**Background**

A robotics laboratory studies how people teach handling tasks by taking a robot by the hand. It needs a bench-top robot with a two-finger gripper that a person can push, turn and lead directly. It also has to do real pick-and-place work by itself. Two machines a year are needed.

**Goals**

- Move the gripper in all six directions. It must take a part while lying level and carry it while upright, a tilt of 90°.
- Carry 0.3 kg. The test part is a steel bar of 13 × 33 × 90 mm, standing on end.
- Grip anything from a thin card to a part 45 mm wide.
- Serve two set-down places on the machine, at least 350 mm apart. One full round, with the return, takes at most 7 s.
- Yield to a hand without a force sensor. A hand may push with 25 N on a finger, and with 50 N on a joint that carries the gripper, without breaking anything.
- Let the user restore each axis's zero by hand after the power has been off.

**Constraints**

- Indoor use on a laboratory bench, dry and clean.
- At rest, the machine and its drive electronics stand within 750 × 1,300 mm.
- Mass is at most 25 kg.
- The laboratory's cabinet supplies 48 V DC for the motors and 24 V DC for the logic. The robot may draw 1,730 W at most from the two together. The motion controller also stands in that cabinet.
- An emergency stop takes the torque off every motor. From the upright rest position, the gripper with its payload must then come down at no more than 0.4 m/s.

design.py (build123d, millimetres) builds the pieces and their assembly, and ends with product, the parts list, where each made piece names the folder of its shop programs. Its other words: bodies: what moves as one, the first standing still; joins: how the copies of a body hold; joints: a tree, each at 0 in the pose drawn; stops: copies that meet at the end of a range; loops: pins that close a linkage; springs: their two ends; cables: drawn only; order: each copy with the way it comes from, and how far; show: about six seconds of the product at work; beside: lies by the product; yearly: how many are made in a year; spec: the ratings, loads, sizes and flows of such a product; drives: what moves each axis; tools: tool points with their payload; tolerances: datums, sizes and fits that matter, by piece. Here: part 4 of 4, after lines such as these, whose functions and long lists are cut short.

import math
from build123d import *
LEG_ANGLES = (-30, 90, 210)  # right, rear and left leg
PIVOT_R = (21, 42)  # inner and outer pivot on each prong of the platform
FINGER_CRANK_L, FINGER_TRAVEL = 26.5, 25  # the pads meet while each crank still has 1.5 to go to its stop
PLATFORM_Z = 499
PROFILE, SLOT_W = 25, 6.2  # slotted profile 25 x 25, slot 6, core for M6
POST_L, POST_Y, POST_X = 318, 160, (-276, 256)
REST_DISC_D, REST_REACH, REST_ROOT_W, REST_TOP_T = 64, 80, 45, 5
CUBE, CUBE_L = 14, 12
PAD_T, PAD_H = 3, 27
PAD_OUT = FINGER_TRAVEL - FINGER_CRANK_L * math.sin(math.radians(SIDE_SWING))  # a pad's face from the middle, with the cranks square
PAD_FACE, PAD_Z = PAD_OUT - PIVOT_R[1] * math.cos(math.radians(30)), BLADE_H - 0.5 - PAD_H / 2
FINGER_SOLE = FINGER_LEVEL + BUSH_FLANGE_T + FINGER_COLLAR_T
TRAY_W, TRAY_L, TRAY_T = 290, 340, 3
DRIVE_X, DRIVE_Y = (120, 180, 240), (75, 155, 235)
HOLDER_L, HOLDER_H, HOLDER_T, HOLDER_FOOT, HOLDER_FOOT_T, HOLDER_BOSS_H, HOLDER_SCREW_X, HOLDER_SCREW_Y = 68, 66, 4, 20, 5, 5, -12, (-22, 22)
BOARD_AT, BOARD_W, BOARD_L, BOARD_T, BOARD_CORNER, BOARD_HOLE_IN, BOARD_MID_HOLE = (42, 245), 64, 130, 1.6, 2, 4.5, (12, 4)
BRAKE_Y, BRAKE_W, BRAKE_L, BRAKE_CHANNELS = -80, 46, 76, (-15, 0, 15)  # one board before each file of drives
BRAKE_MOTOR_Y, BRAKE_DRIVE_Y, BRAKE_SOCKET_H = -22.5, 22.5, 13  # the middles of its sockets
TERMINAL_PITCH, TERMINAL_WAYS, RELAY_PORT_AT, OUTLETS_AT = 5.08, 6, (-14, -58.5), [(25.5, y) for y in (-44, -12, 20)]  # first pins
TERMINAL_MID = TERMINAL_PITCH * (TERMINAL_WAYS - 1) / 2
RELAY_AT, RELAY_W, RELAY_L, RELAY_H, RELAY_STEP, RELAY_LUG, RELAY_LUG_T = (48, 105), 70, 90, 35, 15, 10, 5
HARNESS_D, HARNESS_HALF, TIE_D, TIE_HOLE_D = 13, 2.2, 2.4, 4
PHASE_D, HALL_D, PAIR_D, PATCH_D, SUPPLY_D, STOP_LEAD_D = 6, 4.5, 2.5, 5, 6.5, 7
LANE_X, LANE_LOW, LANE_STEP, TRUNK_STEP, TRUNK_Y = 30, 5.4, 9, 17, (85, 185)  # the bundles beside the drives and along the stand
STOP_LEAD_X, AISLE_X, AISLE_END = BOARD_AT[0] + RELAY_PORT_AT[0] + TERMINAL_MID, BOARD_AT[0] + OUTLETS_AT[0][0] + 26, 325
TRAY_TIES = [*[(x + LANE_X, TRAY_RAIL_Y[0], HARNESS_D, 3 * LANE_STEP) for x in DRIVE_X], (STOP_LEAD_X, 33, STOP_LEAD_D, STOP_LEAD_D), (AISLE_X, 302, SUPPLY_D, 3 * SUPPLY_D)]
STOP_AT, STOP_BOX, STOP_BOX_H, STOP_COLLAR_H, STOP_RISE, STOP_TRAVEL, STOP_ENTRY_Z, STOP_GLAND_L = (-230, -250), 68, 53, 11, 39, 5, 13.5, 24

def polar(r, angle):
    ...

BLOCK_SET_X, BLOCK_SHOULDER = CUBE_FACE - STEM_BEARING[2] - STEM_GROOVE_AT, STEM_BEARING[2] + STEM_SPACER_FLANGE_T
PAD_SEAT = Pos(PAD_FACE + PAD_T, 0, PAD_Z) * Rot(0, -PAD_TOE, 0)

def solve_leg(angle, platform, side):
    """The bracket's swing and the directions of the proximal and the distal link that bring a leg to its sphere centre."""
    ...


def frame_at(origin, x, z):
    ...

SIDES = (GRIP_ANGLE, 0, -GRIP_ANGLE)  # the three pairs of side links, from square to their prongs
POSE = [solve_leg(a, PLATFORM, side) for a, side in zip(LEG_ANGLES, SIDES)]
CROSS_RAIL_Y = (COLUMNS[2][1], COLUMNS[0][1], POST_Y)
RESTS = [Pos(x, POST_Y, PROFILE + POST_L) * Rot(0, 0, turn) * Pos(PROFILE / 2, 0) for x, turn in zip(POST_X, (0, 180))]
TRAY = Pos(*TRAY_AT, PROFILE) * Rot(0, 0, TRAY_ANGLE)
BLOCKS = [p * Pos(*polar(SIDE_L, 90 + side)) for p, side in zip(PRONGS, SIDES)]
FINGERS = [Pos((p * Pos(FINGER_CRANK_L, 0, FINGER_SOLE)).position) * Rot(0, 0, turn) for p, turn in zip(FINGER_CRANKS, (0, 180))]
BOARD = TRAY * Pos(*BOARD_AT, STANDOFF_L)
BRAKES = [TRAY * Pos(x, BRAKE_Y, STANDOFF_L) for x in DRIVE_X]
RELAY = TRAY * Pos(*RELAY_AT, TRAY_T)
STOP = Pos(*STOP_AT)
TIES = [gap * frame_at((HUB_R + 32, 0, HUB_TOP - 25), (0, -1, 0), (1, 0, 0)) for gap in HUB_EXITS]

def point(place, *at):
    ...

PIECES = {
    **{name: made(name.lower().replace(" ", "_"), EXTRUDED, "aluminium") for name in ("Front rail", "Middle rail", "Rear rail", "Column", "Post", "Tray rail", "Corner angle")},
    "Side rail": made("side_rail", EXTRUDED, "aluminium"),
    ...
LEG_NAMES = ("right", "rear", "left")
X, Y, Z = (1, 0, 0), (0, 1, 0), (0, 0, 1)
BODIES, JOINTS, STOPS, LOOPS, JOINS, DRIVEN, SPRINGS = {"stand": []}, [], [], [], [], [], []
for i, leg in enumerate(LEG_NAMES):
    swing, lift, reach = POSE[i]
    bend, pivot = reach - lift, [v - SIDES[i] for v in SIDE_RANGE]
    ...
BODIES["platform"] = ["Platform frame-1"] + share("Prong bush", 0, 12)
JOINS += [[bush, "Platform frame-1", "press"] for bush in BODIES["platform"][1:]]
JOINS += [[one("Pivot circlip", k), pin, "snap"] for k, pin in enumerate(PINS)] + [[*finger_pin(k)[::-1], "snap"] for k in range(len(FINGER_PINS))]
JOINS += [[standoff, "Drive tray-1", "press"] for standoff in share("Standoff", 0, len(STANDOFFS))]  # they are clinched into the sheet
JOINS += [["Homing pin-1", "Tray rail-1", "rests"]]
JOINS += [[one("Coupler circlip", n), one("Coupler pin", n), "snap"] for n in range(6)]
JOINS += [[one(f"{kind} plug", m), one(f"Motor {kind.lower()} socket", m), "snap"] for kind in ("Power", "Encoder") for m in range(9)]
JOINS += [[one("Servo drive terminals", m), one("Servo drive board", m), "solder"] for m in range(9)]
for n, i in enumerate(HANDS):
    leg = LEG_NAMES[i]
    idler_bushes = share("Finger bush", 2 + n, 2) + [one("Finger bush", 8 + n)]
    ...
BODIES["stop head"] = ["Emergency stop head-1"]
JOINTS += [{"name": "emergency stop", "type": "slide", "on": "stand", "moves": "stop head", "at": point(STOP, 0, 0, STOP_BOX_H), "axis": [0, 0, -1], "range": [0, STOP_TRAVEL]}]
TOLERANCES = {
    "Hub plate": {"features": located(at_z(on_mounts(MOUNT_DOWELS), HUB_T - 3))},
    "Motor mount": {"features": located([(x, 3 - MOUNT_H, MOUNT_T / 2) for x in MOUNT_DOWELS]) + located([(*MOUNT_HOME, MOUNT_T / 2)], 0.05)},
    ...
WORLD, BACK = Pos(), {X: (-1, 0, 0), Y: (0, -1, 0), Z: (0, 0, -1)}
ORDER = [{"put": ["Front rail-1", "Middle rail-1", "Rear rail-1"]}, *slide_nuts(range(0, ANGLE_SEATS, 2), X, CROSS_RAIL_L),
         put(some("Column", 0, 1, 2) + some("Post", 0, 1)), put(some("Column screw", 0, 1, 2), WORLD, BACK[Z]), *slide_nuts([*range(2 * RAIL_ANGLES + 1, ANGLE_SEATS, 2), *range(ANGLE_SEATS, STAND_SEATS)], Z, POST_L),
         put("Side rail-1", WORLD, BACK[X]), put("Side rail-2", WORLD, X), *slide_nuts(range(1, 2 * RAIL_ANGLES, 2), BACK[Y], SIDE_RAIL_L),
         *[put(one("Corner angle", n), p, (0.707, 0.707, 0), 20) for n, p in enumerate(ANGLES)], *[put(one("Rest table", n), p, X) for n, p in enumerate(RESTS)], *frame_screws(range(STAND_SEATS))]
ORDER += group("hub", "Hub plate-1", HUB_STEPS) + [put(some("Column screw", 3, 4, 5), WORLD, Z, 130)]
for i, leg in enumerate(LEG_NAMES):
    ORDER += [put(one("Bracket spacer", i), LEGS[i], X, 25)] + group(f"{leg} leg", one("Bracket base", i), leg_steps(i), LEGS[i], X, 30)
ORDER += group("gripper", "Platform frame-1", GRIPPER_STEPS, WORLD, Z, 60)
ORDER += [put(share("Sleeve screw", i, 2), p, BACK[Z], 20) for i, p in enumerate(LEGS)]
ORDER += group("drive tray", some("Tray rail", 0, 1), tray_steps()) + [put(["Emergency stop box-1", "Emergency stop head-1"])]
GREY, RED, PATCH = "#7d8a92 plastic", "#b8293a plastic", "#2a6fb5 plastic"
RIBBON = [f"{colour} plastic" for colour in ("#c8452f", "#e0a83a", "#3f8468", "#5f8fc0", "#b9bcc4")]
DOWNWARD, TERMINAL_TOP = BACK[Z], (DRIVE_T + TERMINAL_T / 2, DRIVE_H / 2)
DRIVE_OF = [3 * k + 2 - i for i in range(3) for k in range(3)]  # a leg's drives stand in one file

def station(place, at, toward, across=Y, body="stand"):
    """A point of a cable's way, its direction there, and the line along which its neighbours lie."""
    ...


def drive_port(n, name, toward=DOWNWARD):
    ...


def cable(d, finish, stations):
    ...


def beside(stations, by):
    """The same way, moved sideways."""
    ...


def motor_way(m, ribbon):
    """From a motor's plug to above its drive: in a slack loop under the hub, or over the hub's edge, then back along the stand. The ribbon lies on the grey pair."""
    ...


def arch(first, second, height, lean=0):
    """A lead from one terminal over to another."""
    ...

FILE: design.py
def phase_cables(m, n):
    """A motor's phases leave its bundle before the tray, for the brake board; a second lead goes from there back into the bundle, and to the drive."""
    (row, file), (*stand, _, tie, lane, rise, crest) = divmod(n, 3), beside(motor_way(m, False), -2.5)
    inlet, outlet = (BRAKES[file] * Pos(BRAKE_CHANNELS[row], y, BOARD_T + BRAKE_SOCKET_H) for y in (BRAKE_MOTOR_Y, BRAKE_DRIVE_Y))
    aside = (LANE_X - BRAKE_CHANNELS[row]) / 80
    return [cable(PHASE_D, GREY, stand + [station(inlet, (0, -25, 25), Y), station(inlet, (0, 0, 0), DOWNWARD)]),
            cable(PHASE_D, GREY, [station(outlet, (0, 0, 0), Z), station(outlet, (20 * aside, 20, 20), (aside, 1, 0)), tie, lane, rise, crest, drive_port(n, "phases")])]


CABLES = []
for m, n in enumerate(DRIVE_OF):
    CABLES += phase_cables(m, n) + [cable(HALL_D, GREY, beside(motor_way(m, False), 3) + [drive_port(n, "Hall")])]
    CABLES += [cable(PAIR_D, finish, beside(motor_way(m, True) + [drive_port(n, "encoder")], (pair - 2) * PAIR_D)) for pair, finish in enumerate(RIBBON)]
BUS = (0, 3, 6, 7, 4, 1, 2, 5, 8)
CABLES += [cable(PATCH_D, PATCH, arch(drive_port(a, "bus out", Z), drive_port(b, "bus in"), 36, -14)) for a, b in zip(BUS, BUS[1:])]
CABLES += [cable(SUPPLY_D, RED, arch(drive_port(n + 3, "supply out", Z), drive_port(n, "supply in"), 30, -8)) for n in range(6)]

for file, (x, y) in enumerate(OUTLETS_AT):  # round the back of the tray to the last drive of each file
    aisle, back, level, port = AISLE_X, AISLE_END, TRAY_T + (file + 0.5) * SUPPLY_D, DRIVE_X[file] + HOLDER_BOSS_H + TERMINAL_TOP[0]
    marks = [((aisle, BOARD_AT[1] + y + TERMINAL_MID + 21, level), Y), ((aisle, back - 20, level), Y), *[((along, back, level), X) for along in sorted({aisle + 20, max(aisle + 20, port - 25)})], ((port - 4, back - 20, 58), Z)]
    lead = [station(BOARD, (x + 5, y + TERMINAL_MID, BOARD_T + 5), X), *[station(TRAY, *mark) for mark in marks]]
    CABLES += [cable(SUPPLY_D, RED, lead[:-1] + arch(lead[-1], drive_port(6 + file, "supply in"), 40, -8))]
RELAY_IN, RELAY_OUT = (station(RELAY, (STOP_LEAD_X - RELAY_AT[0], side * RELAY_L / 2, RELAY_STEP / 2), BACK[Y]) for side in (-1, 1))
CABLES += [cable(HALL_D, GREY, [station(BOARD, (STOP_LEAD_X - BOARD_AT[0], RELAY_PORT_AT[1] - 5, BOARD_T + 5), BACK[Y]), RELAY_OUT])]
CABLES += [cable(STOP_LEAD_D, "black rubber", [
    RELAY_IN, *[station(TRAY, (STOP_LEAD_X, y, TRAY_T + STOP_LEAD_D / 2), BACK[Y]) for y in (35, 0)],
    station(WORLD, (-130, 280, STOP_LEAD_D / 2), BACK[Y]), *[station(WORLD, (-130, y, PROFILE + 4), BACK[Y]) for y in (POST_Y + 15, CROSS_RAIL_Y[0] - 15)],
    station(STOP, (0, STOP_BOX / 2 + STOP_GLAND_L, STOP_ENTRY_Z), BACK[Y])])]
LOOP_TIES = [frame_at(at, across, across.cross(toward)) for _, at, toward, across in (motor_way(m, False)[2] for m in range(9) if m % 3)]  # round the grey pair of each hanging loop
CABLES += [cable(TIE_D, "black plastic", [station(p * Rot(0, a, 0), (0, 0, (HARNESS_D + TIE_D) / 2), X) for a in range(0, 361, 90)]) for p in TIES + LOOP_TIES]
for x, y, width, height in TRAY_TIES:
    side, top = (width + TIE_D) / 2, TRAY_T + height + TIE_D / 2
    ring = [((0, top), X), ((side, top - side), DOWNWARD), ((side, 0), DOWNWARD), ((0, -side / 2), BACK[X]), ((-side, 0), Z), ((-side, top - side), Z), ((0, top), X)]
    CABLES += [cable(TIE_D, "black plastic", [station(TRAY, (x + across, y, up), toward) for (across, up), toward in ring])]


# ---------------------------------------------------------------- at work
# The part is a steel bar of 0.3 kg, 13 x 33 x 90, on end. The pads take it at half its height; at both tables they stand plumb, so it is set down as it stood.
PART_W, OPEN_W, PICK_HEIGHT, CARRY_HEIGHT, WITHDRAWN, PAD_LEVEL = 13, 33, 45, 60, 35, FINGER_SOLE + PAD_Z
# The pads need 1.5 N each at a friction of 1, and 2.1 N at 0.7. The tilted bushes pass on only 65 % while the fingers close, so the motors close with 4 N
# while the table still bears the part (0.93 N m at most). They then ease to the 2.6 N that has reached the pads, which the bushes' friction now helps to keep,
# and carry (0.96 N m at most, of the rated 1). For this, the gripper has these headings at the left and the right table, the part stands that far
# before the table's middle and beside the gripper's, and the rear side links have that angle.
HEADINGS, PART_BEFORE, PART_ASIDE, CARRY_REAR = (160, 20), 10, -6, -25


def motor_angles(x, y, z, lean_x, lean_y, twist, *sides):
    """The nine angles for that place, lean and twist of the platform, and those angles of the side links."""
    toward = math.degrees(math.atan2(lean_y, lean_x))
    platform, angles = Pos(x, y, z) * Rot(0, 0, toward) * Rot(0, math.hypot(lean_x, lean_y), 0) * Rot(0, 0, twist - toward), {}
    for leg, angle, side, drawn in zip(LEG_NAMES, LEG_ANGLES, sides, POSE):
        angles |= {f"{leg} {axis}": round(new - old, 2) for axis, new, old in zip(("swing", "lift", "reach"), solve_leg(angle, platform, side), drawn)}
        angles[f"{leg} loop swing"] = 0  # its spring keeps the loop square, and the fork rolls instead
    return angles


def jaws(width):
    """The side links' angles with the pads that far apart, round the part."""
    right, left = (math.degrees(math.asin((s * (PAD_OUT - width / 2) - PART_ASIDE) / FINGER_CRANK_L)) for s in (1, -1))
    return right, CARRY_REAR, left


def at_table(n, height, width, back=0):
    """The gripper lying level, with its pads that high over a rest table, and that far back from the part."""
    pads = Rot(0, 0, HEADINGS[n]) * Pos(PAD_LEVEL + PART_BEFORE + back, -PART_ASIDE, PIVOT_R[1] / 2 - FINGER_CRANK_L)
    return *point(Pos(-pads.position) * RESTS[n], REST_REACH - REST_DISC_D / 2, 0, height), *polar(90, HEADINGS[n]), HEADINGS[n] - 90, *jaws(width)


def upright(sides):
    return 0, 0, PLATFORM_Z, 0, 0, 0, *sides


# The moves that take the part from the right table, over the hub, to the left one: pose, steps, seconds.
ROUND = [(upright(SIDES), 0, 0), (upright(jaws(OPEN_W)), 1, 0.25), (at_table(1, CARRY_HEIGHT, OPEN_W, WITHDRAWN), 10, 0.8), (at_table(1, PICK_HEIGHT, OPEN_W), 3, 0.35), (at_table(1, PICK_HEIGHT, PART_W), 1, 0.3),
         (at_table(1, CARRY_HEIGHT, PART_W), 1, 0.4), (upright(jaws(PART_W)), 10, 1.1), (at_table(0, CARRY_HEIGHT, PART_W), 10, 1.1), (at_table(0, PICK_HEIGHT, PART_W), 1, 0.4),
         (at_table(0, PICK_HEIGHT, OPEN_W), 1, 0.3), (at_table(0, CARRY_HEIGHT, OPEN_W, WITHDRAWN), 3, 0.35), (upright(SIDES), 10, 0.8)]
SHOW = [{"move": motor_angles(*[a + (b - a) * (k + 1) / steps for a, b in zip(start, end)]), "seconds": round(seconds / steps, 3), "steady": steps > 1}
        for (start, _, _), (end, steps, seconds) in zip(ROUND, ROUND[1:]) for k in range(steps)]

product = {
    "name": "Backdrivable hybrid parallel robot with gripper",
    "yearly": 2,
    "pieces": PIECES,
    "bodies": BODIES,
    "joins": JOINS,
    "joints": JOINTS,
    "stops": STOPS,
    "loops": LOOPS,
    "springs": SPRINGS,
    "drives": DRIVEN,
    "tools": [{"on": "Finger pad-1", "at": point(FINGERS[0] * PAD_SEAT, -PAD_T, 0, 0), "payload_kg": 0.3}],
    "cables": CABLES,
    "tolerances": TOLERANCES,
    "order": ORDER,
    "show": SHOW,
    "beside": ["Emergency stop box-1"],
    "spec": {"grams": 21700, "volts": 48, "watts": 1730,
             # the most that a hand can put on a finger and on a spherical joint before the motors give way
             "loads": [{"on": "Finger-1", "newtons": 25, "way": list(X), "at": point(FINGERS[0] * PAD_SEAT)},
                       {"on": "End block-2", "newtons": 50, "way": list(DOWNWARD), "at": point(BLOCKS[1], BLOCK_SET_X, 0, CUBE / 2)}]},
}
